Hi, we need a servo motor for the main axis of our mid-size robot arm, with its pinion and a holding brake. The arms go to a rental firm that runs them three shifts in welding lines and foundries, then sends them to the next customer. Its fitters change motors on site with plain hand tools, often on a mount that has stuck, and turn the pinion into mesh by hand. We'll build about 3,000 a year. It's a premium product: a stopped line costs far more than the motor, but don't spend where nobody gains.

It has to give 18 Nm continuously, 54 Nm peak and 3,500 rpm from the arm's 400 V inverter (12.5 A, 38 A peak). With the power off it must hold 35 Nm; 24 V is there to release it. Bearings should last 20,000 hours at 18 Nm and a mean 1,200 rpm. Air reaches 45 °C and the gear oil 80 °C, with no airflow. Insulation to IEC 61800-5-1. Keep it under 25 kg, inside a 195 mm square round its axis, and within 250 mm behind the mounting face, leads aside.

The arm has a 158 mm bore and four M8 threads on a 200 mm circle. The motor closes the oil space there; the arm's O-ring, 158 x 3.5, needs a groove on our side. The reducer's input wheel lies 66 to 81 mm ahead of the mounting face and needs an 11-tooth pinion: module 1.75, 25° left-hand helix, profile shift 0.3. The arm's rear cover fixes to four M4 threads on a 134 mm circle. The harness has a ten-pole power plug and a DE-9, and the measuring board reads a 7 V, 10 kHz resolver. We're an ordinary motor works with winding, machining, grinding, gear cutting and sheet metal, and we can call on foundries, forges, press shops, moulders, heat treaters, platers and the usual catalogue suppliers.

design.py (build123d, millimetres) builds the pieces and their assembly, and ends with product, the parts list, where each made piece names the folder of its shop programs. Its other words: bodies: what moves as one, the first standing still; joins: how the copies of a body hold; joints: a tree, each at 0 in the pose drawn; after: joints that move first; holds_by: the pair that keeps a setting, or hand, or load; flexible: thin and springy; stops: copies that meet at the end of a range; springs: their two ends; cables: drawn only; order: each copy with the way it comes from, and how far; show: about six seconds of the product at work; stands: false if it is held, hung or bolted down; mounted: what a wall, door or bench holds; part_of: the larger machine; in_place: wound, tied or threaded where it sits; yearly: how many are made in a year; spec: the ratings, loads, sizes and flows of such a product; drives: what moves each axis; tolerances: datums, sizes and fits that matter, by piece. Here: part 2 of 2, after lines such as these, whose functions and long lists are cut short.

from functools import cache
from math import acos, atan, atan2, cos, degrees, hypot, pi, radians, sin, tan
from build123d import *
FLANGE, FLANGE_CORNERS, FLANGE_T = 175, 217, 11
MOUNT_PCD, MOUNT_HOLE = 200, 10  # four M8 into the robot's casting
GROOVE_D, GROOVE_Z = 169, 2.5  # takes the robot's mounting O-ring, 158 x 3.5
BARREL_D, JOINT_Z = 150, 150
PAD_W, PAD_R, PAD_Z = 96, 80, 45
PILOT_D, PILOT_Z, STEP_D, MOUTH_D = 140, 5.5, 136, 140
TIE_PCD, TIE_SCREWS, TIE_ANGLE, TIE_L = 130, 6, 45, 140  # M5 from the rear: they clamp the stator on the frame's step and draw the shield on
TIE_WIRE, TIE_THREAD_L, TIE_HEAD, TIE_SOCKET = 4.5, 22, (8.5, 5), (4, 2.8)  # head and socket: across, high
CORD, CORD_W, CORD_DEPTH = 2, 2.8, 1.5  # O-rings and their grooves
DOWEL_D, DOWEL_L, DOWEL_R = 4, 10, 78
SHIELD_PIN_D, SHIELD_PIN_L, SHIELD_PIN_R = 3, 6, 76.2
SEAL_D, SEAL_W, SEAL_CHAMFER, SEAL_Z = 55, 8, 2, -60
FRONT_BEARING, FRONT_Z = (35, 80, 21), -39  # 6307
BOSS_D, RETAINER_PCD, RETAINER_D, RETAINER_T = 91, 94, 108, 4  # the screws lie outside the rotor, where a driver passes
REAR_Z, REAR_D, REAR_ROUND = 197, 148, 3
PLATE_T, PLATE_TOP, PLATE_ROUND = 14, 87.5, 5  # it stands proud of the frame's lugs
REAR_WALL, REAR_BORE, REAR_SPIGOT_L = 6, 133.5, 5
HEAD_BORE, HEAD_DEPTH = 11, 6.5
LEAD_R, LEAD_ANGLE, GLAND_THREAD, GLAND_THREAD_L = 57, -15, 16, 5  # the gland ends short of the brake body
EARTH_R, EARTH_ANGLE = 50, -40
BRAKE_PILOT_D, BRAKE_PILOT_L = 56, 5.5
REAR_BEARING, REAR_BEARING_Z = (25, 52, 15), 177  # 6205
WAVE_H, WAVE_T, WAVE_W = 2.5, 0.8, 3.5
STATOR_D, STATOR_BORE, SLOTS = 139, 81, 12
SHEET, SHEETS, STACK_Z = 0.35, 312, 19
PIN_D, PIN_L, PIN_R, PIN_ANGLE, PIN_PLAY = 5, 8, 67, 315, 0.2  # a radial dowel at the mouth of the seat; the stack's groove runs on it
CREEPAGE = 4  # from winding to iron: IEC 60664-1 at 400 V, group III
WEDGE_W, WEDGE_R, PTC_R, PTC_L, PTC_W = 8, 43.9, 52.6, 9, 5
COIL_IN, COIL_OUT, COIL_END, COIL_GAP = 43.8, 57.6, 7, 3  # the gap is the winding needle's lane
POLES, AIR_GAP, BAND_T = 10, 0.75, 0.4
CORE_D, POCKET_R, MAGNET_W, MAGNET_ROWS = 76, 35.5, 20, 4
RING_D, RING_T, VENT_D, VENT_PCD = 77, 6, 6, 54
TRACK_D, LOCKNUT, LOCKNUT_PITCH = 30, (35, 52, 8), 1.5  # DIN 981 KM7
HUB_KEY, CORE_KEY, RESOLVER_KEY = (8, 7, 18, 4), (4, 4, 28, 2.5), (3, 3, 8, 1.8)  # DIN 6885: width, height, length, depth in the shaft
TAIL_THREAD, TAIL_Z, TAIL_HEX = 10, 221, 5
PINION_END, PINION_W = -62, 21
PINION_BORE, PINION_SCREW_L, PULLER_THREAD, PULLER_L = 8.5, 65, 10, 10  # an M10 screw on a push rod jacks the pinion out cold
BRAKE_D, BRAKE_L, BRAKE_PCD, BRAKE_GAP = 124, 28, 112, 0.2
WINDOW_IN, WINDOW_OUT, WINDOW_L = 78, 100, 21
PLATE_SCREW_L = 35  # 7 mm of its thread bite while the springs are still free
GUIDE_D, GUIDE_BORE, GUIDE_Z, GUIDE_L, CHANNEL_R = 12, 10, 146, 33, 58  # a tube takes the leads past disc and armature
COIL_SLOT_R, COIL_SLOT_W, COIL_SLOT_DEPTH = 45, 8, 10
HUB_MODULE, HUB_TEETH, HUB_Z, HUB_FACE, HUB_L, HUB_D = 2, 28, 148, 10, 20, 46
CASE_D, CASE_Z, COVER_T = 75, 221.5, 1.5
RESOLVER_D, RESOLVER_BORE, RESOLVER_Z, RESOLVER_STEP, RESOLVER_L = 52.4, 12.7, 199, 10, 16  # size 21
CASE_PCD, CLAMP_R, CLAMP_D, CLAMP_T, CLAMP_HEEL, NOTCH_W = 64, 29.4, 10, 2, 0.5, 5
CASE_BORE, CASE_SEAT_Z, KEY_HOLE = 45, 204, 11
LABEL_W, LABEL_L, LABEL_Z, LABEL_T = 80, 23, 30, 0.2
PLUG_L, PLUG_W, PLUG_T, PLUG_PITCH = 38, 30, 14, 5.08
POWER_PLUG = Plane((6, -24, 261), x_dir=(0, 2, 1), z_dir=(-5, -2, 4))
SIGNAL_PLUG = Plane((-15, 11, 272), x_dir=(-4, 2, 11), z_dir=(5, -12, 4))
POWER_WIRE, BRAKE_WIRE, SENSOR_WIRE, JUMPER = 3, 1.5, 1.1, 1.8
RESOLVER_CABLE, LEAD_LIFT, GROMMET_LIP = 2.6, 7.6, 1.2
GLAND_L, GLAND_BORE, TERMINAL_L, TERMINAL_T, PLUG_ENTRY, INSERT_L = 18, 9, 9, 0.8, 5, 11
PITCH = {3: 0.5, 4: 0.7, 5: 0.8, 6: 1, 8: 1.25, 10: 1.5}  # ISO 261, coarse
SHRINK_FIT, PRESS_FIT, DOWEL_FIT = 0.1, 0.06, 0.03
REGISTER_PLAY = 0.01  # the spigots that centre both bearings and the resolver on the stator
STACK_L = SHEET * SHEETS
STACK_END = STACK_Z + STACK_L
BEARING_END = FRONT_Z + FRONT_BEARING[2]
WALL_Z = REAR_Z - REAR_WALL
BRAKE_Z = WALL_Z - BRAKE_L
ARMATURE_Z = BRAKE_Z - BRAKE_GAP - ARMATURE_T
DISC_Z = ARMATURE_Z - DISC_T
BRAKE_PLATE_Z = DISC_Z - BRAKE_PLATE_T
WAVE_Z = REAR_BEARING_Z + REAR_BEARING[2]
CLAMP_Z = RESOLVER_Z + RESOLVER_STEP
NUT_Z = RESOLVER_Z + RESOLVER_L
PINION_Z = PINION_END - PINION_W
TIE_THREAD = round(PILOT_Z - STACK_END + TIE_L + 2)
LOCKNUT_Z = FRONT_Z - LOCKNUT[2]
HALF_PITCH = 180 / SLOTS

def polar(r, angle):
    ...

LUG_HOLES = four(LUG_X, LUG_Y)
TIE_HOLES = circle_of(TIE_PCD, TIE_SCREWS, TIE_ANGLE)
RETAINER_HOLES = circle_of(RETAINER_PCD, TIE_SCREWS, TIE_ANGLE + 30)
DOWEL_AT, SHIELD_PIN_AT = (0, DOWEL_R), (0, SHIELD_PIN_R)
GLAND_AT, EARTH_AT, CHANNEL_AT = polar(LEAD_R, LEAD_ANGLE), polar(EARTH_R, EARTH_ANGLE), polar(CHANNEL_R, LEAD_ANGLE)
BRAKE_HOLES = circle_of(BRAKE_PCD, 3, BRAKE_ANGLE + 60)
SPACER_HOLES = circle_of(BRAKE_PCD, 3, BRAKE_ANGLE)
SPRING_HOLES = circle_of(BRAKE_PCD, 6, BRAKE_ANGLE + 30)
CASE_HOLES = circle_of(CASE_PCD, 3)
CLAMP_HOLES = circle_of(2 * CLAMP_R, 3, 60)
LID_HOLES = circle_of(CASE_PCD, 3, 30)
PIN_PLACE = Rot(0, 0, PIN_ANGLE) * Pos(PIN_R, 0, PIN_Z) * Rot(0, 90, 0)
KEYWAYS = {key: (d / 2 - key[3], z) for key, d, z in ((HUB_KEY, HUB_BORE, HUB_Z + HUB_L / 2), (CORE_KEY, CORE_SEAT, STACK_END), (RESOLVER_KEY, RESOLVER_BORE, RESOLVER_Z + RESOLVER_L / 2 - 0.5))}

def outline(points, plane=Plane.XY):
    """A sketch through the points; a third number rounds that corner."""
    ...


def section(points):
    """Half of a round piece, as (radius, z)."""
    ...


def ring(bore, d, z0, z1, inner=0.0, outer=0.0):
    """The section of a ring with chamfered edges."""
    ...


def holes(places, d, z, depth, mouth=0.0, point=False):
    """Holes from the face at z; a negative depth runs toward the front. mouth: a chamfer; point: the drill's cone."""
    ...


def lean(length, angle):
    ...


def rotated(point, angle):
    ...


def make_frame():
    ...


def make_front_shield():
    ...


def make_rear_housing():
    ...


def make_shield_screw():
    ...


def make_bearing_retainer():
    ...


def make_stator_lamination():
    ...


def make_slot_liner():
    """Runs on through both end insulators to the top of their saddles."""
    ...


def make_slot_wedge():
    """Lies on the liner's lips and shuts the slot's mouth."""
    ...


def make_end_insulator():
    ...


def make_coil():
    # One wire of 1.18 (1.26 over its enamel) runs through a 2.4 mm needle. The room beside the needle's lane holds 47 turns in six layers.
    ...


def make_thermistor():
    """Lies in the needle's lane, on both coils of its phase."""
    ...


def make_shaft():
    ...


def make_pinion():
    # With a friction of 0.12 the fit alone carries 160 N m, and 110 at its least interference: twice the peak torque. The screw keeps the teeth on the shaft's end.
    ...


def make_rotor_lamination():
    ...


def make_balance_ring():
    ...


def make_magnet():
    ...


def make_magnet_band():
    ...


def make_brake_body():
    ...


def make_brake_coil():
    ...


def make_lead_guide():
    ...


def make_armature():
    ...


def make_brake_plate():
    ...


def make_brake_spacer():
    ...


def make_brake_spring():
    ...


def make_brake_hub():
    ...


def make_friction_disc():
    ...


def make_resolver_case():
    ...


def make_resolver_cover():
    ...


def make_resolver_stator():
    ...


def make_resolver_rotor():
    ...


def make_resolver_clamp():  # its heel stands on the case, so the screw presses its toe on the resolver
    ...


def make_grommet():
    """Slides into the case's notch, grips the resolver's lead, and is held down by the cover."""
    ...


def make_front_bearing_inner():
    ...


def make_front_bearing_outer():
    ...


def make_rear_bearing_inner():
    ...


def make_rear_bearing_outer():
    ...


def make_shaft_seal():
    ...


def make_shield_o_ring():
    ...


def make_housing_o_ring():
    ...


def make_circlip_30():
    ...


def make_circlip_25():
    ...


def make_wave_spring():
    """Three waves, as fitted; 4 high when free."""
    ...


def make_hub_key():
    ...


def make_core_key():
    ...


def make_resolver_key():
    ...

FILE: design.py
def make_locknut():
    """DIN 981 KM7; its small face, at the top, bears on the inner ring."""
    bore, d, width = LOCKNUT
    with BuildPart() as nut:
        revolve(section([(bore / 2, 0), (d / 2 - 0.5, 0), (d / 2, 0.5), (d / 2, width - 2.3), (d / 2 - 4, width), (bore / 2, width)]), Axis.Z)
        with PolarLocations(d / 2, 4):
            Box(4, 5, 2 * width + 2, mode=Mode.SUBTRACT)
    return nut.part


def cap_screw(d, length):
    """ISO 4762."""
    head, key = {3: (5.5, 2.5), 4: (7, 3), 5: (8.5, 4), 6: (10, 5), 8: (13, 6)}[d]
    with BuildPart() as screw:
        revolve(section([(0, -length), (d / 2 - 0.5, -length), (d / 2, 0.5 - length), (d / 2, 0), (head / 2, 0), (head / 2, 0.9 * d), (head / 2 - 0.1 * d, d), (0, d)]), Axis.Z)
        with BuildSketch(Plane.XY.offset(d)):
            RegularPolygon(key / 2, 6, major_radius=False)
        extrude(amount=-0.55 * d, mode=Mode.SUBTRACT)
    return screw.part


def make_pinion_screw():
    return cap_screw(8, PINION_SCREW_L)


def make_housing_screw():
    return cap_screw(6, 20)


def make_brake_screw():
    return cap_screw(6, 16)


def make_retainer_screw():
    return cap_screw(5, 12)


def make_case_screw():
    return cap_screw(4, 12)


def make_earth_screw():
    return cap_screw(4, 6)


def make_resolver_screw():
    return cap_screw(3, 8)


def make_plate_screw():
    """ISO 10642 M5."""
    with BuildPart() as screw:
        revolve(section([(0, -PLATE_SCREW_L), (2, -PLATE_SCREW_L), (2.5, 0.5 - PLATE_SCREW_L), (2.5, -3.1), (5.6, 0), (0, 0)]), Axis.Z)
        with BuildSketch():
            RegularPolygon(1.5, 6, major_radius=False)
        extrude(amount=-2.2, mode=Mode.SUBTRACT)
    return screw.part


def make_resolver_nut():
    """ISO 4035 M10 x 1."""
    with BuildPart() as nut:
        with BuildSketch():
            RegularPolygon(8, 6, major_radius=False)
        extrude(amount=5)
        revolve(ring(TAIL_THREAD, 18.6, 0, 5, outer=1.1), Axis.Z, mode=Mode.INTERSECT)
    return nut.part


def dowel(d, length):
    with BuildPart() as pin:
        Cylinder(d / 2, length, align=(Align.CENTER, Align.CENTER, Align.MIN))
        chamfer(pin.edges().filter_by(GeomType.CIRCLE), 0.1 * d)
    return pin.part


def make_housing_dowel():
    return dowel(DOWEL_D, DOWEL_L)


def make_shield_dowel():
    return dowel(SHIELD_PIN_D, SHIELD_PIN_L)


def make_stator_dowel():
    return dowel(PIN_D, PIN_L)


def make_gland():
    with BuildPart() as gland:
        revolve(section([(0, -GLAND_THREAD_L), (GLAND_THREAD / 2, -GLAND_THREAD_L), (GLAND_THREAD / 2, GLAND_L, 2.5), (0, GLAND_L)]), Axis.Z)
        for z, height in ((0, 3), (6, 9)):
            with BuildSketch(Plane.XY.offset(z)):
                RegularPolygon(9, 6, major_radius=False)
            extrude(amount=height)
        Cylinder(GLAND_BORE / 2, 4 * GLAND_L, mode=Mode.SUBTRACT)
    return gland.part


def make_earth_terminal():
    with BuildPart() as terminal:
        with BuildSketch():
            with Locations((TERMINAL_L / 2, 0)):
                SlotCenterToCenter(TERMINAL_L, 8)
            Circle(4.3 / 2, mode=Mode.SUBTRACT)
        extrude(amount=TERMINAL_T)
        with BuildSketch(Plane.XY.offset(TERMINAL_T)):
            with Locations((TERMINAL_L, 0)):
                Circle(2.5)
                Circle(POWER_WIRE / 2 + 0.1, mode=Mode.SUBTRACT)
        extrude(amount=8)
    return terminal.part


# Pins 1 to 6 are the low-voltage side, 7 to 10 the power side. 3 and 6 stay empty, which keeps the two 7.7 mm apart (IEC 61800-5-1 asks 5.5).
PLUG_PINS = [(column * PLUG_PITCH, (0.5 - row) * PLUG_PITCH) for side in ((2, 1, 0), (-1, -2)) for row in range(2) for column in side]


def make_power_plug():
    """The wires enter at z = 0."""
    with BuildPart() as plug:
        with BuildSketch():
            RectangleRounded(PLUG_W, PLUG_T, 1)
        extrude(amount=PLUG_L)
        with BuildSketch(Plane.XY.offset(PLUG_L)):
            with Locations(PLUG_PINS):
                Rectangle(4, 4)
        extrude(amount=-14, mode=Mode.SUBTRACT)  # a cavity for each contact
        with Locations([(x, y, PLUG_L - 9) for x, y in PLUG_PINS if x]):
            Box(2.5, 0.8, 10)  # contact tabs
        add(holes(PLUG_PINS, POWER_WIRE + 0.6, 0, PLUG_ENTRY), mode=Mode.SUBTRACT)
        with Locations([(x, 0, z) for x in (-PLUG_W / 2, PLUG_W / 2) for z in (1, 13)]):
            Box(3, PLUG_T - 4, 2)  # panel catches
        with Locations([(x, PLUG_T / 2, PLUG_L - 7) for x in (-5, 5)]):
            Box(1.2, 1.6, 14)  # keying ribs
        with Locations((0, PLUG_T / 2, PLUG_L - 9)):
            Box(5, 2.4, 3)  # latch nose
    return plug.part


def make_signal_plug():
    """The metal shell of a DE-9 (IEC 60807-3); its flange lies on z = 0 and it mates toward +Z."""
    with BuildPart() as shell:
        with BuildSketch():
            RectangleRounded(30.8, 12.5, 1.5)
            with GridLocations(25, 0, 2, 1):
                Circle(1.55, mode=Mode.SUBTRACT)
        extrude(amount=0.9)
        extrude(dee(17.7, 9.2), 6.8)
        extrude(dee(19.3, 10.7), -3.5)
        extrude(Pos(0, 0, -3.5) * dee(16.9, 8.4), 12, mode=Mode.SUBTRACT)
    return shell.part


def make_signal_insert():
    with BuildPart() as insert:
        extrude(Pos(0, 0, -INSERT_L) * dee(16.9, 8.4), INSERT_L + 0.9)
        with Locations([((k - 4) * 1.385, 1.42 * (-1) ** k, 3.4) for k in range(9)]):
            Cylinder(0.5, 5)
    return insert.part


def dee(width, height):
    narrow = width / 2 - lean(height, 10)
    return outline([(-narrow, -height / 2, 2.5), (narrow, -height / 2, 2.5), (width / 2 + 0.4, height / 2, 2.5), (-width / 2 - 0.4, height / 2, 2.5)])


def make_label():
    with BuildPart() as label:
        with BuildSketch(Plane.XZ):
            RectangleRounded(LABEL_W, LABEL_L, 2)
        extrude(amount=-2 * PAD_R)
        revolve(ring(2 * PAD_R, 2 * (PAD_R + LABEL_T), -LABEL_L, LABEL_L), Axis.Z, mode=Mode.INTERSECT)
    return label.part


MOTOR = Plane((0, 0, FLANGE / 2), x_dir=(0, 1, 0), z_dir=(1, 0, 0)).location
FLIP = Rot(180, 0, 0)
MAGNET_L = STACK_L / MAGNET_ROWS
COIL_TOP = STACK_END + CREEPAGE + COIL_END
PTC_ANGLES = [LEAD_ANGLE - (4 * k + 1) * HALF_PITCH for k in range(3)]  # the slots in the middle of phases U, V and W


def at(z, place=(0, 0), turn=0):
    return MOTOR * Pos(*place, z) * Rot(0, 0, turn)


def in_keyway(key):
    floor, z = KEYWAYS[key]
    return at(z, (floor, 0))


if __name__ == "__main__":
    stator_lamination, rotor_lamination, liner, insulator, coil = make_stator_lamination(), make_rotor_lamination(), make_slot_liner(), make_end_insulator(), make_coil()
    magnet, balance_ring, spacer, spring, clamp = make_magnet(), make_balance_ring(), make_brake_spacer(), make_brake_spring(), make_resolver_clamp()
    housing_screw, brake_screw, shield_screw, retainer_screw = make_housing_screw(), make_brake_screw(), make_shield_screw(), make_retainer_screw()
    case_screw, resolver_screw, plate_screw, wedge, thermistor = make_case_screw(), make_resolver_screw(), make_plate_screw(), make_slot_wedge(), make_thermistor()
    assembly = Compound(children=[
        at(0) * make_frame(),  # Frame-1
        at(0) * make_front_shield(),  # Front shield-1
        at(0) * make_rear_housing(),  # Rear housing-1
        at(LABEL_Z) * make_label(),  # Label-1
        at(GROOVE_Z - CORD_DEPTH / 2) * make_shield_o_ring(),  # Shield O-ring-1
        at(JOINT_Z - CORD_DEPTH / 2) * make_housing_o_ring(),  # Housing O-ring-1
        *[at(STACK_END, p) * shield_screw for p in TIE_HOLES],  # Shield screw
        at(GROOVE_Z - SHIELD_PIN_L / 2, SHIELD_PIN_AT) * make_shield_dowel(),  # Shield dowel-1
        *[at(JOINT_Z + PLATE_T - HEAD_DEPTH, p) * housing_screw for p in LUG_HOLES],  # Housing screw
        at(JOINT_Z - DOWEL_L / 2, DOWEL_AT) * make_housing_dowel(),  # Housing dowel-1
        at(FRONT_Z) * make_front_bearing_outer(),  # Front bearing outer-1
        at(FRONT_Z) * make_front_bearing_inner(),  # Front bearing inner-1
        at(LOCKNUT_Z) * make_locknut(),  # Locknut-1
        at(BEARING_END) * make_bearing_retainer(),  # Bearing retainer-1
        *[at(BEARING_END + RETAINER_T, p) * retainer_screw for p in RETAINER_HOLES],  # Retainer screw
        at(SEAL_Z) * make_shaft_seal(),  # Shaft seal-1
        MOTOR * PIN_PLACE * make_stator_dowel(),  # Stator dowel-1
        *[at(STACK_Z + k * SHEET) * stator_lamination for k in range(SHEETS)],  # Stator lamination
        *[at(STACK_Z - CREEPAGE, turn=2 * k * HALF_PITCH) * liner for k in range(SLOTS)],  # Slot liner
        *[at(STACK_Z - CREEPAGE, turn=2 * k * HALF_PITCH) * wedge for k in range(SLOTS)],  # Slot wedge
        at(STACK_Z, turn=2 * HALF_PITCH) * FLIP * insulator,  # End insulator-1
        at(STACK_END) * insulator,  # End insulator-2
        *[at(STACK_Z + STACK_L / 2, turn=(2 * k + 1) * HALF_PITCH) * coil for k in range(SLOTS)],  # Coil
        *[at(STACK_END - PTC_L / 2, polar(PTC_R, angle), angle) * thermistor for angle in PTC_ANGLES],  # Thermistor
        at(0) * make_shaft(),  # Shaft-1
        at(0) * make_pinion(),  # Pinion-1
        at(PINION_Z) * FLIP * make_pinion_screw(),  # Pinion screw-1
        *[at(z) * balance_ring for z in (STACK_Z - RING_T, STACK_END)],  # Balance ring
        *[at(STACK_Z + k * SHEET) * rotor_lamination for k in range(SHEETS)],  # Rotor lamination
        *[at(STACK_Z + row * MAGNET_L, turn=360 * k / POLES) * magnet for row in range(MAGNET_ROWS) for k in range(POLES)],  # Magnet
        at(STACK_Z) * make_magnet_band(),  # Magnet band-1
        at(HUB_Z + HUB_L, turn=90) * make_circlip_30(),  # Circlip 30-1
        in_keyway(HUB_KEY) * make_hub_key(),  # Hub key-1
        in_keyway(CORE_KEY) * make_core_key(),  # Core key-1
        in_keyway(RESOLVER_KEY) * make_resolver_key(),  # Resolver key-1
        at(HUB_Z) * make_brake_hub(),  # Brake hub-1
        at(DISC_Z) * make_friction_disc(),  # Friction disc-1
        at(0) * make_brake_body(),  # Brake body-1
        at(0) * make_brake_coil(),  # Brake coil-1
        at(GUIDE_Z, CHANNEL_AT) * make_lead_guide(),  # Lead guide-1
        at(ARMATURE_Z) * make_armature(),  # Armature-1
        at(BRAKE_PLATE_Z) * make_brake_plate(),  # Brake plate-1
        *[at(DISC_Z, p) * spacer for p in SPACER_HOLES],  # Brake spacer
        *[at(BRAKE_Z - BRAKE_GAP, p) * spring for p in SPRING_HOLES],  # Brake spring
        *[at(BRAKE_PLATE_Z, p) * FLIP * plate_screw for p in SPACER_HOLES],  # Plate screw
        *[at(REAR_Z, p) * brake_screw for p in BRAKE_HOLES],  # Brake screw
        at(REAR_BEARING_Z) * make_rear_bearing_outer(),  # Rear bearing outer-1
        at(REAR_BEARING_Z) * make_rear_bearing_inner(),  # Rear bearing inner-1
        at(WAVE_Z, turn=90) * make_circlip_25(),  # Circlip 25-1
        at(WAVE_Z) * make_wave_spring(),  # Wave spring-1
        at(0) * make_resolver_case(),  # Resolver case-1
        *[at(CASE_SEAT_Z, p) * case_screw for p in CASE_HOLES],  # Case screw
        at(RESOLVER_Z) * make_resolver_stator(),  # Resolver stator-1
        at(RESOLVER_Z) * make_resolver_rotor(),  # Resolver rotor-1
        at(NUT_Z) * make_resolver_nut(),  # Resolver nut-1
        *[at(CLAMP_Z, (x, y), degrees(atan2(y, x))) * clamp for x, y in CLAMP_HOLES],  # Resolver clamp
        *[at(CLAMP_Z + CLAMP_T, p) * resolver_screw for p in CLAMP_HOLES],  # Resolver screw
        at(CLAMP_Z) * make_grommet(),  # Grommet-1
        at(CASE_Z) * make_resolver_cover(),  # Resolver cover-1
        *[at(CASE_Z + COVER_T, p) * resolver_screw for p in LID_HOLES],  # Resolver screw
        at(REAR_Z, GLAND_AT) * make_gland(),  # Gland-1
        at(REAR_Z, EARTH_AT, EARTH_ANGLE) * make_earth_terminal(),  # Earth terminal-1
        at(REAR_Z + TERMINAL_T, EARTH_AT) * make_earth_screw(),  # Earth screw-1
        MOTOR * POWER_PLUG.location * make_power_plug(),  # Power plug-1
        MOTOR * SIGNAL_PLUG.location * make_signal_plug(),  # Signal plug-1
        MOTOR * SIGNAL_PLUG.location * make_signal_insert(),  # Signal insert-1
    ])


def world(x, y, z):
    return [round(v, 2) for v in (MOTOR * Pos(x, y, z)).position]


def lead(d, finish, corners):
    """A wire along straight runs, with each corner rounded as widely as its neighbours allow."""
    points = [Vector(world(*p)) for p in corners]
    runs = [b - a for a, b in zip(points, points[1:])]
    bends = [0, *(tan(radians(a.get_angle(b)) / 2) + 1e-3 for a, b in zip(runs, runs[1:])), 0]
    shares = [run.length / (a + b) if a + b else 0 for run, a, b in zip(runs, bends, bends[1:])]
    through = [(points[0], runs[0])]
    for k in range(1, len(runs)):
        reach = bends[k] * min(shares[k - 1], shares[k])
        a, b = runs[k - 1].normalized(), runs[k].normalized()
        crown = [(points[k] + (b - a).normalized() * reach * tan(radians(a.get_angle(b)) / 4), a + b)] if a.get_angle(b) > 45 else []
        through += [(points[k] - a * reach, a), *crown, (points[k] + b * reach, b)]
    through.append((points[-1], runs[-1]))
    kept = [through[0], *(b for a, b in zip(through, through[1:-1]) if min((b[0] - a[0]).length, (b[0] - points[-1]).length) > 0.8), through[-1]]
    return {"d": d, "finish": finish, "through": [["stator", [round(v, 2) for v in p], [round(v, 3) for v in way.normalized()]] for p, way in kept]}


def tooth(k):
    return (2 * k + 1) * HALF_PITCH


def round_the_stator(r, z, a0, a1):
    steps = max(round(abs(a1 - a0) / 20), 1)
    return [(*polar(r, a0 + (a1 - a0) * k / steps), z) for k in range(steps + 1)]


def from_coil(k, r):
    return (*polar(r, tooth(k)), COIL_TOP - 0.5)


def jumper(k0, k1, lane):
    """From coil k0 over the end turns to coil k1, which lies at a lower angle; the lanes count outward."""
    r = COIL_IN + 1.4 + lane * JUMPER
    return lead(JUMPER, "copper", [from_coil(k0, r), *round_the_stator(r, COIL_TOP + JUMPER / 2 + 0.1, tooth(k0) - 8, tooth(k1) + 8), from_coil(k1, r)])


def link(k):
    """Across the gap between coil k and the one before it."""
    return lead(JUMPER, "copper", [(*rotated((COIL_IN + 4, side * 8), tooth(n)), COIL_TOP - 2.5) for n, side in ((k, -1), (k - 1, 1))])


def into_guide(d, offset, z):
    return [in_channel(offset, z), in_channel(offset, z + 3.4 * d)]


def phase_start(k, r, offset):
    """From coil k over the end turns, inside the tie screws' heads, to the mouth of the lead guide."""
    z = COIL_TOP + 2.1
    return [from_coil(k, min(r, COIL_OUT - 1)), *round_the_stator(r, z, tooth(k) + 10, 360 + LEAD_ANGLE - 22), *into_guide(POWER_WIRE, offset, z)]


def from_thermistor(k, side):
    """Up the needle's lane from the outer (1) or inner (-1) lead of thermistor k."""
    return [(*polar(PTC_R + side * SENSOR_WIRE / 2, PTC_ANGLES[k]), z) for z in (STACK_END - 0.5, COIL_TOP - 4, COIL_TOP + 1)]


def between_thermistors(k):
    middle = round_the_stator(PTC_R + SENSOR_WIRE / 2, COIL_TOP + 1, PTC_ANGLES[k] - 15, PTC_ANGLES[k + 1] + 15)
    return lead(SENSOR_WIRE, "white plastic", [*from_thermistor(k, -1), *middle, *from_thermistor(k + 1, 1)[::-1]])


def in_channel(offset, z):
    return (*rotated((LEAD_R + offset[0], offset[1]), LEAD_ANGLE), z)


def to_plug(pin):
    x, y = PLUG_PINS[pin - 1]
    return [tuple(POWER_PLUG.from_local_coords(p)) for p in ((0.6 * x - 7, y, -20), (x, y, -4), (x, y, PLUG_ENTRY))]


def power_lead(d, finish, start, offset, pin):
    """Through the lead guide and the gland to a pin of the power plug."""
    return lead(d, finish, [*start, *(in_channel(offset, z) for z in (WALL_Z, REAR_Z + GLAND_L, REAR_Z + GLAND_L + 9)), *to_plug(pin)])


def copies(name, count):
    return [f"{name}-{k + 1}" for k in range(count)]


def thread(d, place, z0, z1, pitch=None, male=False):
    return {"male": male, "d": d, "pitch": pitch or PITCH[d], "from": [*place, z0], "to": [*place, z1]}


def fits(*seats):
    """Round seats on the motor's axis, each as (diameter, z, band about the size as drawn)."""
    return {"features": [{"at": [0, 0, z], "d": d, "size": band} for d, z, band in seats]}


def put(names, way, travel):
    return {"put": [names] if isinstance(names, str) else names, "from": way, "travel": travel}


FRONT, REAR, UP = [-1, 0, 0], [1, 0, 0], [0, 0, 1]
STATOR_STACK, ROTOR_STACK = copies("Stator lamination", SHEETS), copies("Rotor lamination", SHEETS)
MAGNETS, COILS, LINERS, WEDGES = copies("Magnet", POLES * MAGNET_ROWS), copies("Coil", SLOTS), copies("Slot liner", SLOTS), copies("Slot wedge", SLOTS)
THERMISTORS, KEYS = copies("Thermistor", 3), ["Hub key-1", "Core key-1", "Resolver key-1"]
RESOLVER_SCREWS = copies("Resolver screw", len(CLAMP_HOLES) + len(LID_HOLES))
FRONT_UNIT, REAR_UNIT = "ball bearing 6307-2RS, 35 x 80 x 21", "BEARING 6205"
RESOLVER_UNIT, SIGNAL_UNIT = "brushless resolver size 21, 7 V 10 kHz, one pole pair, keyed rotor", "D-sub plug DE-9 with crimp contacts, 5 A"
U_AT, V_AT, W_AT = polar(1.8, 60), polar(1.8, 180), polar(1.8, -60)  # the three phases in the gland
PTC_AT, BRAKE_AT = [(-2.2, -2.1), (-1.2, -2.6)], [(-0.9, 3), (-2.3, 2.25)]
# The bow under the cover lets the resolver's stator turn by the 3 degrees that its alignment needs.
RESOLVER_LEAD = lead(RESOLVER_CABLE, "#3a2222 plastic", [(-19, -7, NUT_Z - 0.5), *((x, y, CLAMP_Z + LEAD_LIFT) for x, y in ((-19, 2), (-12, 14), (0, 17), (0, 42))), (5, 53, 223), (-24, 55, 230),
                                              *(tuple(SIGNAL_PLUG.from_local_coords((0, 0, -INSERT_L - back))) for back in (5, 0))])

product = {
    "name": "Robot axis servo motor with pinion",
    "yearly": 3000,
    "part_of": "industrial robot",
    "stands": False,
    "mounted": ["Frame-1"],
    "pieces": {
        "Frame": {"folder": "frame", "material": "aluminium A356", "finish": "#f0700f paint"},
        "Front shield": {"folder": "front_shield", "material": "aluminium A356", "finish": "aluminium", "threads": [thread(5, p, PILOT_Z, PILOT_Z - TIE_THREAD) for p in TIE_HOLES]},
        "Rear housing": {"folder": "rear_housing", "material": "aluminium A356", "finish": "#f0700f paint"},
        "Shield screw": {"folder": "shield_screw", "material": "bolt steel 23MnB4", "finish": "blackened steel", "threads": [thread(5, (0, 0), -TIE_L, TIE_THREAD_L - TIE_L, male=True)]},
        "Bearing retainer": {"folder": "bearing_retainer", "material": "structural steel S355", "finish": "zinc steel"},
        "Stator lamination": {"folder": "stator_lamination", "material": "electrical steel M270-35A", "finish": "steel"},
        "Slot liner": {"folder": "slot_liner", "material": "PPSU", "finish": "#e0c080 plastic"},
        "End insulator": {"folder": "end_insulator", "material": "PPS-GF40", "finish": "#d8c9a0 plastic"},
        "Shaft": {"folder": "shaft", "material": "alloy steel 42CrMo4", "finish": "steel"},
        "Pinion": {"folder": "pinion", "material": "case-hardening steel 16MnCr5", "finish": "blackened steel"},
        "Rotor lamination": {"folder": "rotor_lamination", "material": "electrical steel M270-35A", "finish": "steel"},
        "Balance ring": {"folder": "balance_ring", "material": "stainless steel 303", "finish": "stainless steel"},
        "Brake body": {"folder": "brake_body", "material": "mild steel S235", "finish": "zinc steel"},
        "Armature": {"folder": "armature", "material": "steel C45", "finish": "steel"},
        "Brake plate": {"folder": "brake_plate", "material": "steel C45", "finish": "steel"},
        "Brake spacer": {"folder": "brake_spacer", "material": "stainless steel 303", "finish": "stainless steel"},
        "Brake spring": {"folder": "brake_spring", "material": "spring steel", "finish": "steel"},
        "Brake hub": {"folder": "brake_hub", "material": "steel C45", "finish": "blackened steel"},
        "Lead guide": {"folder": "lead_guide", "material": "phenolic laminate", "finish": "#7a4a22 plastic"},  # glass-cloth grade, 155 C
        "Resolver case": {"folder": "resolver_case", "material": "aluminium 6061-T6", "finish": "aluminium"},
        "Resolver cover": {"folder": "resolver_cover", "material": "steel DC01", "finish": "zinc steel"},
        # Wire and tape are bought and wound in place; the brake's coil comes wound and potted from a coil winder
        "Coil": {"bought": "enamelled copper wire 1.18 mm, class H, 40 turns needle-wound on the tooth and varnished", "material": "copper", "finish": "copper", "grams": 112},
        "Slot wedge": {"bought": "glass-epoxy slot wedge 8 x 1.5, class H, cut to 117", "material": "glass fibre", "finish": "#c9b36a plastic", "grams": 2.2},
        "Magnet": {"bought": "NdFeB magnet segment N42SH, 20 x 27.3 x 3.85, oriented through its thickness, unmagnetised: the banded rotor is magnetised with ten alternating poles", "material": "NdFeB", "finish": "nickel", "grams": 14},
        "Magnet band": {"bought": "resin-impregnated glass banding tape", "material": "glass fibre", "finish": "#c9b36a plastic", "grams": 21},
        "Thermistor": {"bought": "PTC thermistor 130 C, one bead of a triple set DIN 44082, insulated for 4 kV", "material": "plastic", "finish": "blue plastic", "grams": 1},
        "Brake coil": {"bought": "potted brake coil 24 V DC 29.5 W", "material": "copper", "finish": "copper", "grams": 350},
        "Friction disc": {"bought": "brake friction disc 100 x 7, splined for 28 teeth of module 2", "material": "friction composite", "finish": "#2b2b2b plastic", "grams": 80},

        # At 18 N m the front bearing carries 2.2 kN across and 0.8 kN along; with C = 35.1 kN it lasts 30,000 h at an axis's mean speed of 1,200 rpm.
        "Front bearing outer": {"bought": FRONT_UNIT, "material": "bearing steel 100Cr6", "finish": "steel", "grams": 335},
        "Front bearing inner": {"bought": FRONT_UNIT, "material": "bearing steel 100Cr6", "finish": "steel", "grams": 125},
        "Locknut": {"bought": "bearing locknut DIN 981 KM7, M35 x 1.5", "material": "steel C45", "finish": "steel", "grams": 60,  # 100 N m: 14 kN against 2.4 kN of peak thrust
                    "threads": [thread(LOCKNUT[0], (0, 0), 0, LOCKNUT[2], LOCKNUT_PITCH)]},
        "Rear bearing outer": {"bought": REAR_UNIT},  # sealed on both sides, as it runs beside the dry brake
        "Rear bearing inner": {"bought": REAR_UNIT},
        "Shaft seal": {"bought": "double-lip shaft seal DIN 3760 AS 30 x 55 x 8, FKM", "material": "rubber FKM", "finish": "black rubber", "grams": 22},
        "Shield O-ring": {"bought": "ORING 142x2", "material": "rubber FKM"},
        "Housing O-ring": {"bought": "ORING 140x2", "material": "rubber NBR"},
        "Circlip 30": {"bought": "circlip DIN 471 30 x 1.5", "material": "spring steel", "finish": "blackened steel", "flexible": True, "grams": 3.3},
        "Circlip 25": {"bought": "circlip DIN 471 25 x 1.2", "material": "spring steel", "finish": "blackened steel", "flexible": True, "grams": 1.9},
        "Wave spring": {"bought": "bearing preload wave washer 51.4 x 44.4 x 0.8, three waves, free height 4, 180 N at 2.5", "material": "spring steel", "finish": "blackened steel", "flexible": True, "grams": 3.3},
        "Hub key": {"bought": "parallel key DIN 6885 A 8 x 7 x 18", "material": "steel C45", "finish": "steel", "grams": 7},
        "Core key": {"bought": "parallel key DIN 6885 A 4 x 4 x 28", "material": "steel C45", "finish": "steel", "grams": 3.4},
        "Resolver key": {"bought": "parallel key DIN 6885 A 3 x 3 x 8", "material": "steel C45", "finish": "steel", "grams": 0.5},
        "Resolver stator": {"bought": RESOLVER_UNIT, "material": "steel", "finish": "stainless steel", "grams": 115},
        "Resolver rotor": {"bought": RESOLVER_UNIT, "material": "steel", "finish": "steel", "grams": 70},
        "Resolver clamp": {"bought": "synchro clamp with heel, 10 x 3.2 x 2", "material": "stainless steel 304", "finish": "stainless steel", "grams": 1.1},
        "Grommet": {"bought": "slide-in cable grommet for a 5 mm slot, bore 2.4", "material": "rubber NBR", "finish": "black rubber", "grams": 1},
        "Resolver nut": {"bought": "ISO4035 M10x1"},
        # The screws and both nuts are set with threadlocker; the earth screw is locked by its toothed terminal.
        "Pinion screw": {"bought": "ISO4762 M8x65", "finish": "blackened steel"},
        "Housing screw": {"bought": "ISO4762 M6x20"},
        "Brake screw": {"bought": "ISO4762 M6x16"},
        "Retainer screw": {"bought": "ISO4762 M5x12"},
        "Plate screw": {"bought": "ISO10642 M5x35"},
        "Case screw": {"bought": "ISO4762 M4x12"},
        "Earth screw": {"bought": "ISO4762 M4x6"},
        "Resolver screw": {"bought": "ISO4762 M3x8", "finish": "zinc steel"},
        "Housing dowel": {"bought": "ISO2338 4x10"},
        "Shield dowel": {"bought": "ISO2338 3x6"},
        "Stator dowel": {"bought": "ISO2338 5x8"},
        "Gland": {"bought": "cable gland M16 x 1.5, thread 5 long, nickel-plated brass, with an insert for seven wires", "material": "brass", "finish": "nickel", "grams": 25,
                  "threads": [thread(GLAND_THREAD, (0, 0), 0, -GLAND_THREAD_L, 1.5, male=True)]},
        "Earth terminal": {"bought": "toothed, self-locking flag ring terminal M4 for 2.5 mm2", "material": "copper", "finish": "tin", "grams": 1.5},
        "Power plug": {"bought": "keyed 10-pole plug with 8 releasable crimp contacts, 600 V, 25 A, 40 A peak", "material": "PBT-GF30 V0", "finish": "black plastic", "grams": 22},
        "Signal plug": {"bought": SIGNAL_UNIT, "material": "steel", "finish": "nickel", "grams": 4},
        "Signal insert": {"bought": SIGNAL_UNIT, "material": "PBT-GF30 V0", "finish": "black plastic", "grams": 3},
        "Label": {"bought": "self-adhesive polyester label 85 x 23", "material": "PET", "finish": "white plastic", "grams": 0.5},
    },
    "bodies": {
        "stator": ["Frame-1"],
        # The friction disc turns with the hub, and also slides on its teeth by half the brake's gap
        "rotor": ["Shaft-1", "Pinion-1", "Pinion screw-1", *copies("Balance ring", 2), *ROTOR_STACK, *MAGNETS, "Magnet band-1", "Locknut-1", "Circlip 30-1", "Circlip 25-1", *KEYS,
                  "Brake hub-1", "Friction disc-1", "Front bearing inner-1", "Rear bearing inner-1", "Resolver rotor-1", "Resolver nut-1"],
        "armature": ["Armature-1"],
    },
    "joins": [
        *[[sheet, "Frame-1", "press"] for sheet in STATOR_STACK],  # shrunk in; when the hot frame outgrows the fit, the tie screws' 36 kN hold 350 N m
        *[[a, b, "glue"] for stack in (STATOR_STACK, ROTOR_STACK) for a, b in zip(stack, stack[1:])],  # baked bonding varnish
        *[[coil, cap, "tie"] for coil in COILS for cap in copies("End insulator", 2)],
        *[["Shaft-1", piece, "press"] for piece in ROTOR_STACK + copies("Balance ring", 2)],
        *[[magnet, ROTOR_STACK[(2 * (k // POLES) + 1) * SHEETS // (2 * MAGNET_ROWS)], "glue"] for k, magnet in enumerate(MAGNETS)],  # each is glued to all the sheets under it
        *[["Magnet band-1", magnet, "tie"] for magnet in MAGNETS[::POLES + 1]],  # it is wound over all forty
        ["Pinion-1", "Shaft-1", "press"],
        *[[wedge, liner, "glue"] for wedge, liner in zip(WEDGES, LINERS)],  # by the winding's varnish
        *[[sensor, coil, "glue"] for sensor, coil in zip(THERMISTORS, ("Coil-11", "Coil-9", "Coil-7"))],
        ["Shaft-1", "Front bearing inner-1", "press"],
        ["Shaft-1", "Rear bearing inner-1", "press"],
        *[[clip, "Shaft-1", "snap"] for clip in ("Circlip 30-1", "Circlip 25-1")],
        ["Shaft seal-1", "Front shield-1", "press"],
        ["Housing dowel-1", "Frame-1", "press"],
        ["Shield dowel-1", "Frame-1", "press"],
        ["Stator dowel-1", "Frame-1", "press"],
        ["Lead guide-1", "Brake body-1", "glue"],
        ["Brake coil-1", "Brake body-1", "glue"],
        ["Label-1", "Frame-1", "glue"],
    ],
    "joints": [
        {"name": "rotor", "type": "hinge", "on": "stator", "moves": "rotor", "at": world(0, 0, 0), "axis": REAR, "after": {"brake": BRAKE_GAP}},
        {"name": "brake", "type": "slide", "on": "stator", "moves": "armature", "at": world(0, 0, ARMATURE_Z), "axis": REAR, "range": [0, BRAKE_GAP], "holds_by": ["Armature-1", "Friction disc-1"]},
    ],
    "stops": [
        {"joint": "brake", "at": 0, "between": ["Armature-1", "Friction disc-1"]},
        {"joint": "brake", "at": BRAKE_GAP, "between": ["Armature-1", "Brake body-1"]},
    ],
    "springs": [{"copy": name, "from": ["stator", world(*p, BRAKE_Z + WINDOW_L)], "to": ["armature", world(*p, BRAKE_Z - BRAKE_GAP)]} for name, p in zip(copies("Brake spring", 6), SPRING_HOLES)],
    "drives": [
        {"joint": "rotor", "by": ["Coil-1", "Magnet-1"], "rated": 18, "peak": 54, "speed": 3500 * 6, "brake": True},
    ],
    # The robot's controller feeds, fuses and stops the motor; its stop circuit cuts the inverter and the brake's 24 V.
    # Inverter, 3 x 400 V, 12.5 A, 38 A peak: power plug pins 8, 10 and 9, 2.5 mm2; 1.45 N m/A, 306 V at 3,500 rpm.
    # Each phase feeds two opposite pairs of coils in parallel, and each half of the stator has its own star point.
    # Coils 1, 4, 5, 8, 9 and 12 are wound one way, and the others the other way; links, jumpers and leads are sleeved and laced to the end turns.
    # Earth: pin 7, 2.5 mm2, to its own screw in the rear housing.
    # Brake, 24 V DC, 1.2 A: pins 2 (plus) and 5 (minus), 0.5 mm2, to the brake coil.
    # Thermistor loop, 2.5 V, 1 mA: pins 1 and 4, 0.25 mm2, through three beads in series, one in each phase.
    # Resolver, 7 V at 10 kHz, 50 mA, from the robot's measuring board: three pairs, signal plug.
    "cables": [
        power_lead(POWER_WIRE, "red plastic", [(*polar(COIL_OUT - 1, LEAD_ANGLE + 1.5), COIL_TOP - 0.5), in_channel(U_AT, GUIDE_Z)], U_AT, 8),
        power_lead(POWER_WIRE, "white plastic", phase_start(9, LEAD_R - 1.8, V_AT), V_AT, 10),
        power_lead(POWER_WIRE, "black plastic", phase_start(7, LEAD_R + 1.4, W_AT), W_AT, 9),
        *[link(k) for k in range(1, SLOTS, 2)],
        jumper(11, 5, 3), jumper(9, 3, 2), jumper(7, 1, 1),
        *[jumper(k, k - 2, 0) for k in (10, 8, 4, 2)],  # the two star points
        lead(POWER_WIRE, "green plastic", [(*polar(EARTH_R + TERMINAL_L, EARTH_ANGLE), z) for z in (REAR_Z + 3, REAR_Z + 10, REAR_Z + GLAND_L + 8)] + to_plug(7)),
        *[power_lead(BRAKE_WIRE, finish, [(*rotated((COIL_SLOT_R + 1, side), LEAD_ANGLE), BRAKE_Z + WINDOW_L), in_channel(offset, WALL_Z - 4)], offset, pin)
          for finish, side, offset, pin in zip(("red plastic", "blue plastic"), (1, -1), BRAKE_AT, (2, 5))],
        power_lead(SENSOR_WIRE, "white plastic", [*from_thermistor(0, 1), *into_guide(SENSOR_WIRE, PTC_AT[1], COIL_TOP + 2)], PTC_AT[1], 1),
        between_thermistors(0), between_thermistors(1),
        power_lead(SENSOR_WIRE, "white plastic", [*from_thermistor(2, -1), *round_the_stator(PTC_R - SENSOR_WIRE / 2, COIL_TOP + 2.2, PTC_ANGLES[2] + 15, PTC_ANGLES[0]),
                                                  *into_guide(SENSOR_WIRE, PTC_AT[0], COIL_TOP + 2.2)], PTC_AT[0], 4),
        RESOLVER_LEAD,
        {"d": 4.4, "finish": "yellow plastic", "through": RESOLVER_LEAD["through"][-5:]},  # sleeve over the resolver's pairs
    ],
    "order": [
        {"put": ["Frame-1"]},
        put("Housing dowel-1", REAR, 10),
        put("Shield dowel-1", FRONT, 10),
        put("Stator dowel-1", [0, *(round(v, 4) for v in polar(1, PIN_ANGLE))], 20),
        {"group": "stator", "steps": [
            {"put": STATOR_STACK[:1]},
            *[put(sheet, REAR, 5) for sheet in STATOR_STACK[1:]],
            put(LINERS, REAR, 125),
            put("End insulator-1", FRONT, 10),
            put("End insulator-2", REAR, 10),
            {"put": COILS, "in_place": "wound"},
            put(WEDGES, REAR, 130),
            put(THERMISTORS, REAR, 25)]},  # then connected and varnished; the leads get their crimp contacts
        put("@stator", REAR, 150),  # into the bare frame at 150 C, with its groove on the dowel from the start; all that follows is fitted cold
        {"group": "rotor", "steps": [
            {"put": ["Shaft-1"]},
            put("Balance ring-1", REAR, 215),
            put(KEYS, [0, 1, 0], 15),
            {"group": "core", "steps": [{"put": ROTOR_STACK[:1]}, *[put(sheet, REAR, 5) for sheet in ROTOR_STACK[1:]]]},
            put("@core", REAR, 210),
            *[put(MAGNETS[row * POLES:(row + 1) * POLES], REAR, 210) for row in range(MAGNET_ROWS)],
            put("Balance ring-2", REAR, 100),
            {"put": ["Magnet band-1"], "in_place": "wound"},
            put("Brake hub-1", REAR, 80),
            put("Circlip 30-1", REAR, 60),  # then balanced, and magnetised in a ten-pole fixture: north out over the keys, south next to it, and so on
            put(["Rear bearing outer-1", "Rear bearing inner-1"], REAR, 50),  # pressed on by its inner ring, with the shaft's bare front end on the anvil
            put("Circlip 25-1", REAR, 35),
            {"group": "bearing", "steps": [{"put": ["Front bearing outer-1", "Front bearing inner-1"]}, put("Bearing retainer-1", REAR, 10)]},
            put("@bearing", FRONT, 55),  # pressed on by its inner ring; the anvil is a tube over the tail, on the end of the rear journal
            put("Locknut-1", FRONT, 30),
            put("Front shield-1", FRONT, 75),
            put(copies("Retainer screw", len(RETAINER_HOLES)), REAR, 250),
            put("Shaft seal-1", FRONT, 20),
            put("Pinion-1", FRONT, 35),  # drawn in with 19 kN on an M8 stud, so that no load passes the bearing
            put("Pinion screw-1", FRONT, 70),
            put("Shield O-ring-1", REAR, 230)]},
        put("@rotor", FRONT, 230),  # between centres, against the magnets' pull; it comes out the same way for a new bearing, and the stator stays
        put(copies("Shield screw", TIE_SCREWS), REAR, 170),
        {"group": "rear", "steps": [
            {"put": ["Rear housing-1"]},
            {"group": "brake", "steps": [
                {"put": ["Brake body-1"]},
                put(["Brake coil-1", "Lead guide-1"], FRONT, 30),
                put(copies("Brake spring", 6) + copies("Brake spacer", 3), FRONT, 30),
                put("Armature-1", FRONT, 20),
                put("Friction disc-1", FRONT, 15),  # centred on a mandrel in the bearing seat until the springs clamp it
                put("Brake plate-1", FRONT, 10),
                put(copies("Plate screw", 3), FRONT, 40)]},
            put("@brake", FRONT, 55),
            put(copies("Brake screw", 3) + ["Gland-1"], REAR, 25),
            put("Housing O-ring-1", FRONT, 10)]},
        # The brake stays closed, so its disc stays centred. The rear bearing passes through the disc and slides into its seat, the tail's hexagon turns the hub into mesh,
        # and the leads are drawn taut through guide and gland as the housing closes.
        put("@rear", REAR, 85),
        put(copies("Housing screw", 4), REAR, 65),
        put("Wave spring-1", REAR, 35),
        put("Resolver case-1", REAR, 30),
        put(copies("Case screw", 3), REAR, 35),
        put(["Resolver stator-1", "Resolver rotor-1"], REAR, 30),
        put(["Resolver nut-1", *copies("Resolver clamp", 3)], REAR, 15),
        put([*RESOLVER_SCREWS[:3], "Grommet-1"], REAR, 25),  # with direct current in two phases, the stator is trimmed to zero and clamped
        put(["Resolver cover-1", "Earth terminal-1"], REAR, 10),
        put([*RESOLVER_SCREWS[3:], "Earth screw-1"], REAR, 15),
        put("Power plug-1", REAR, 20),  # the contacts click into it, and a release tool frees them for service
        put(["Signal plug-1", "Signal insert-1"], REAR, 20),
        put("Label-1", UP, 20),
    ],
    "show": [
        {"move": {"brake": BRAKE_GAP}, "seconds": 0.4},
        {"move": {"rotor": 1080}, "seconds": 2.6},
        {"move": {"rotor": 0}, "seconds": 2.6},
        {"move": {"brake": 0}, "seconds": 0.4},
    ],
    "tolerances": {
        "Frame": fits((PILOT_D, (GROOVE_Z + PILOT_Z) / 2, "H7"), (STATOR_D, STACK_Z + STACK_L / 2, "H7"), (MOUTH_D, JOINT_Z - REAR_SPIGOT_L / 2, "H7")),
        "Stator lamination": fits((STATOR_D + SHRINK_FIT, SHEET / 2, [-0.06, 0.06])),
        "Front shield": fits((PILOT_D - REGISTER_PLAY, (GROOVE_Z + PILOT_Z) / 2, "js6")),
        "Rear housing": fits((MOUTH_D - REGISTER_PLAY, JOINT_Z - REAR_SPIGOT_L / 2, "js6"), (BRAKE_PILOT_D, WALL_Z + BRAKE_PILOT_L / 2, "H7")),
        "Brake body": fits((BRAKE_PILOT_D - REGISTER_PLAY, WALL_Z + BRAKE_PILOT_L / 2, "js6")),
        "Resolver case": fits((REAR_BEARING[1] - REGISTER_PLAY, (WAVE_Z + WAVE_H + REAR_Z) / 2, "js6")),
        "Shaft": fits((FRONT_BEARING[0], (FRONT_Z + BEARING_END) / 2, [-0.003, 0.008]), (REAR_BEARING[0], (REAR_BEARING_Z + WAVE_Z) / 2, [-0.003, 0.006])),  # both k5
    },
    "spec": {
        "grams": 22020,
        "volts": 400,
        "size": [None, FLANGE, FLANGE],
        "work": [{"drive": "brake", "by": "motor", "out": "brake", "travel": BRAKE_GAP, "rated": 1900}],  # the brake coil's pull when hot, at 21.6 V
        "loads": [{"joint": "rotor", "newton_metres": 54}, {"on": "Pinion-1", "newtons": 5500, "way": [0, 1, 0], "at": world(0, 0, PINION_Z + PINION_W / 2)}],
        "mates": [["Frame-1", f"PCD {MOUNT_PCD}"]],
    },
}
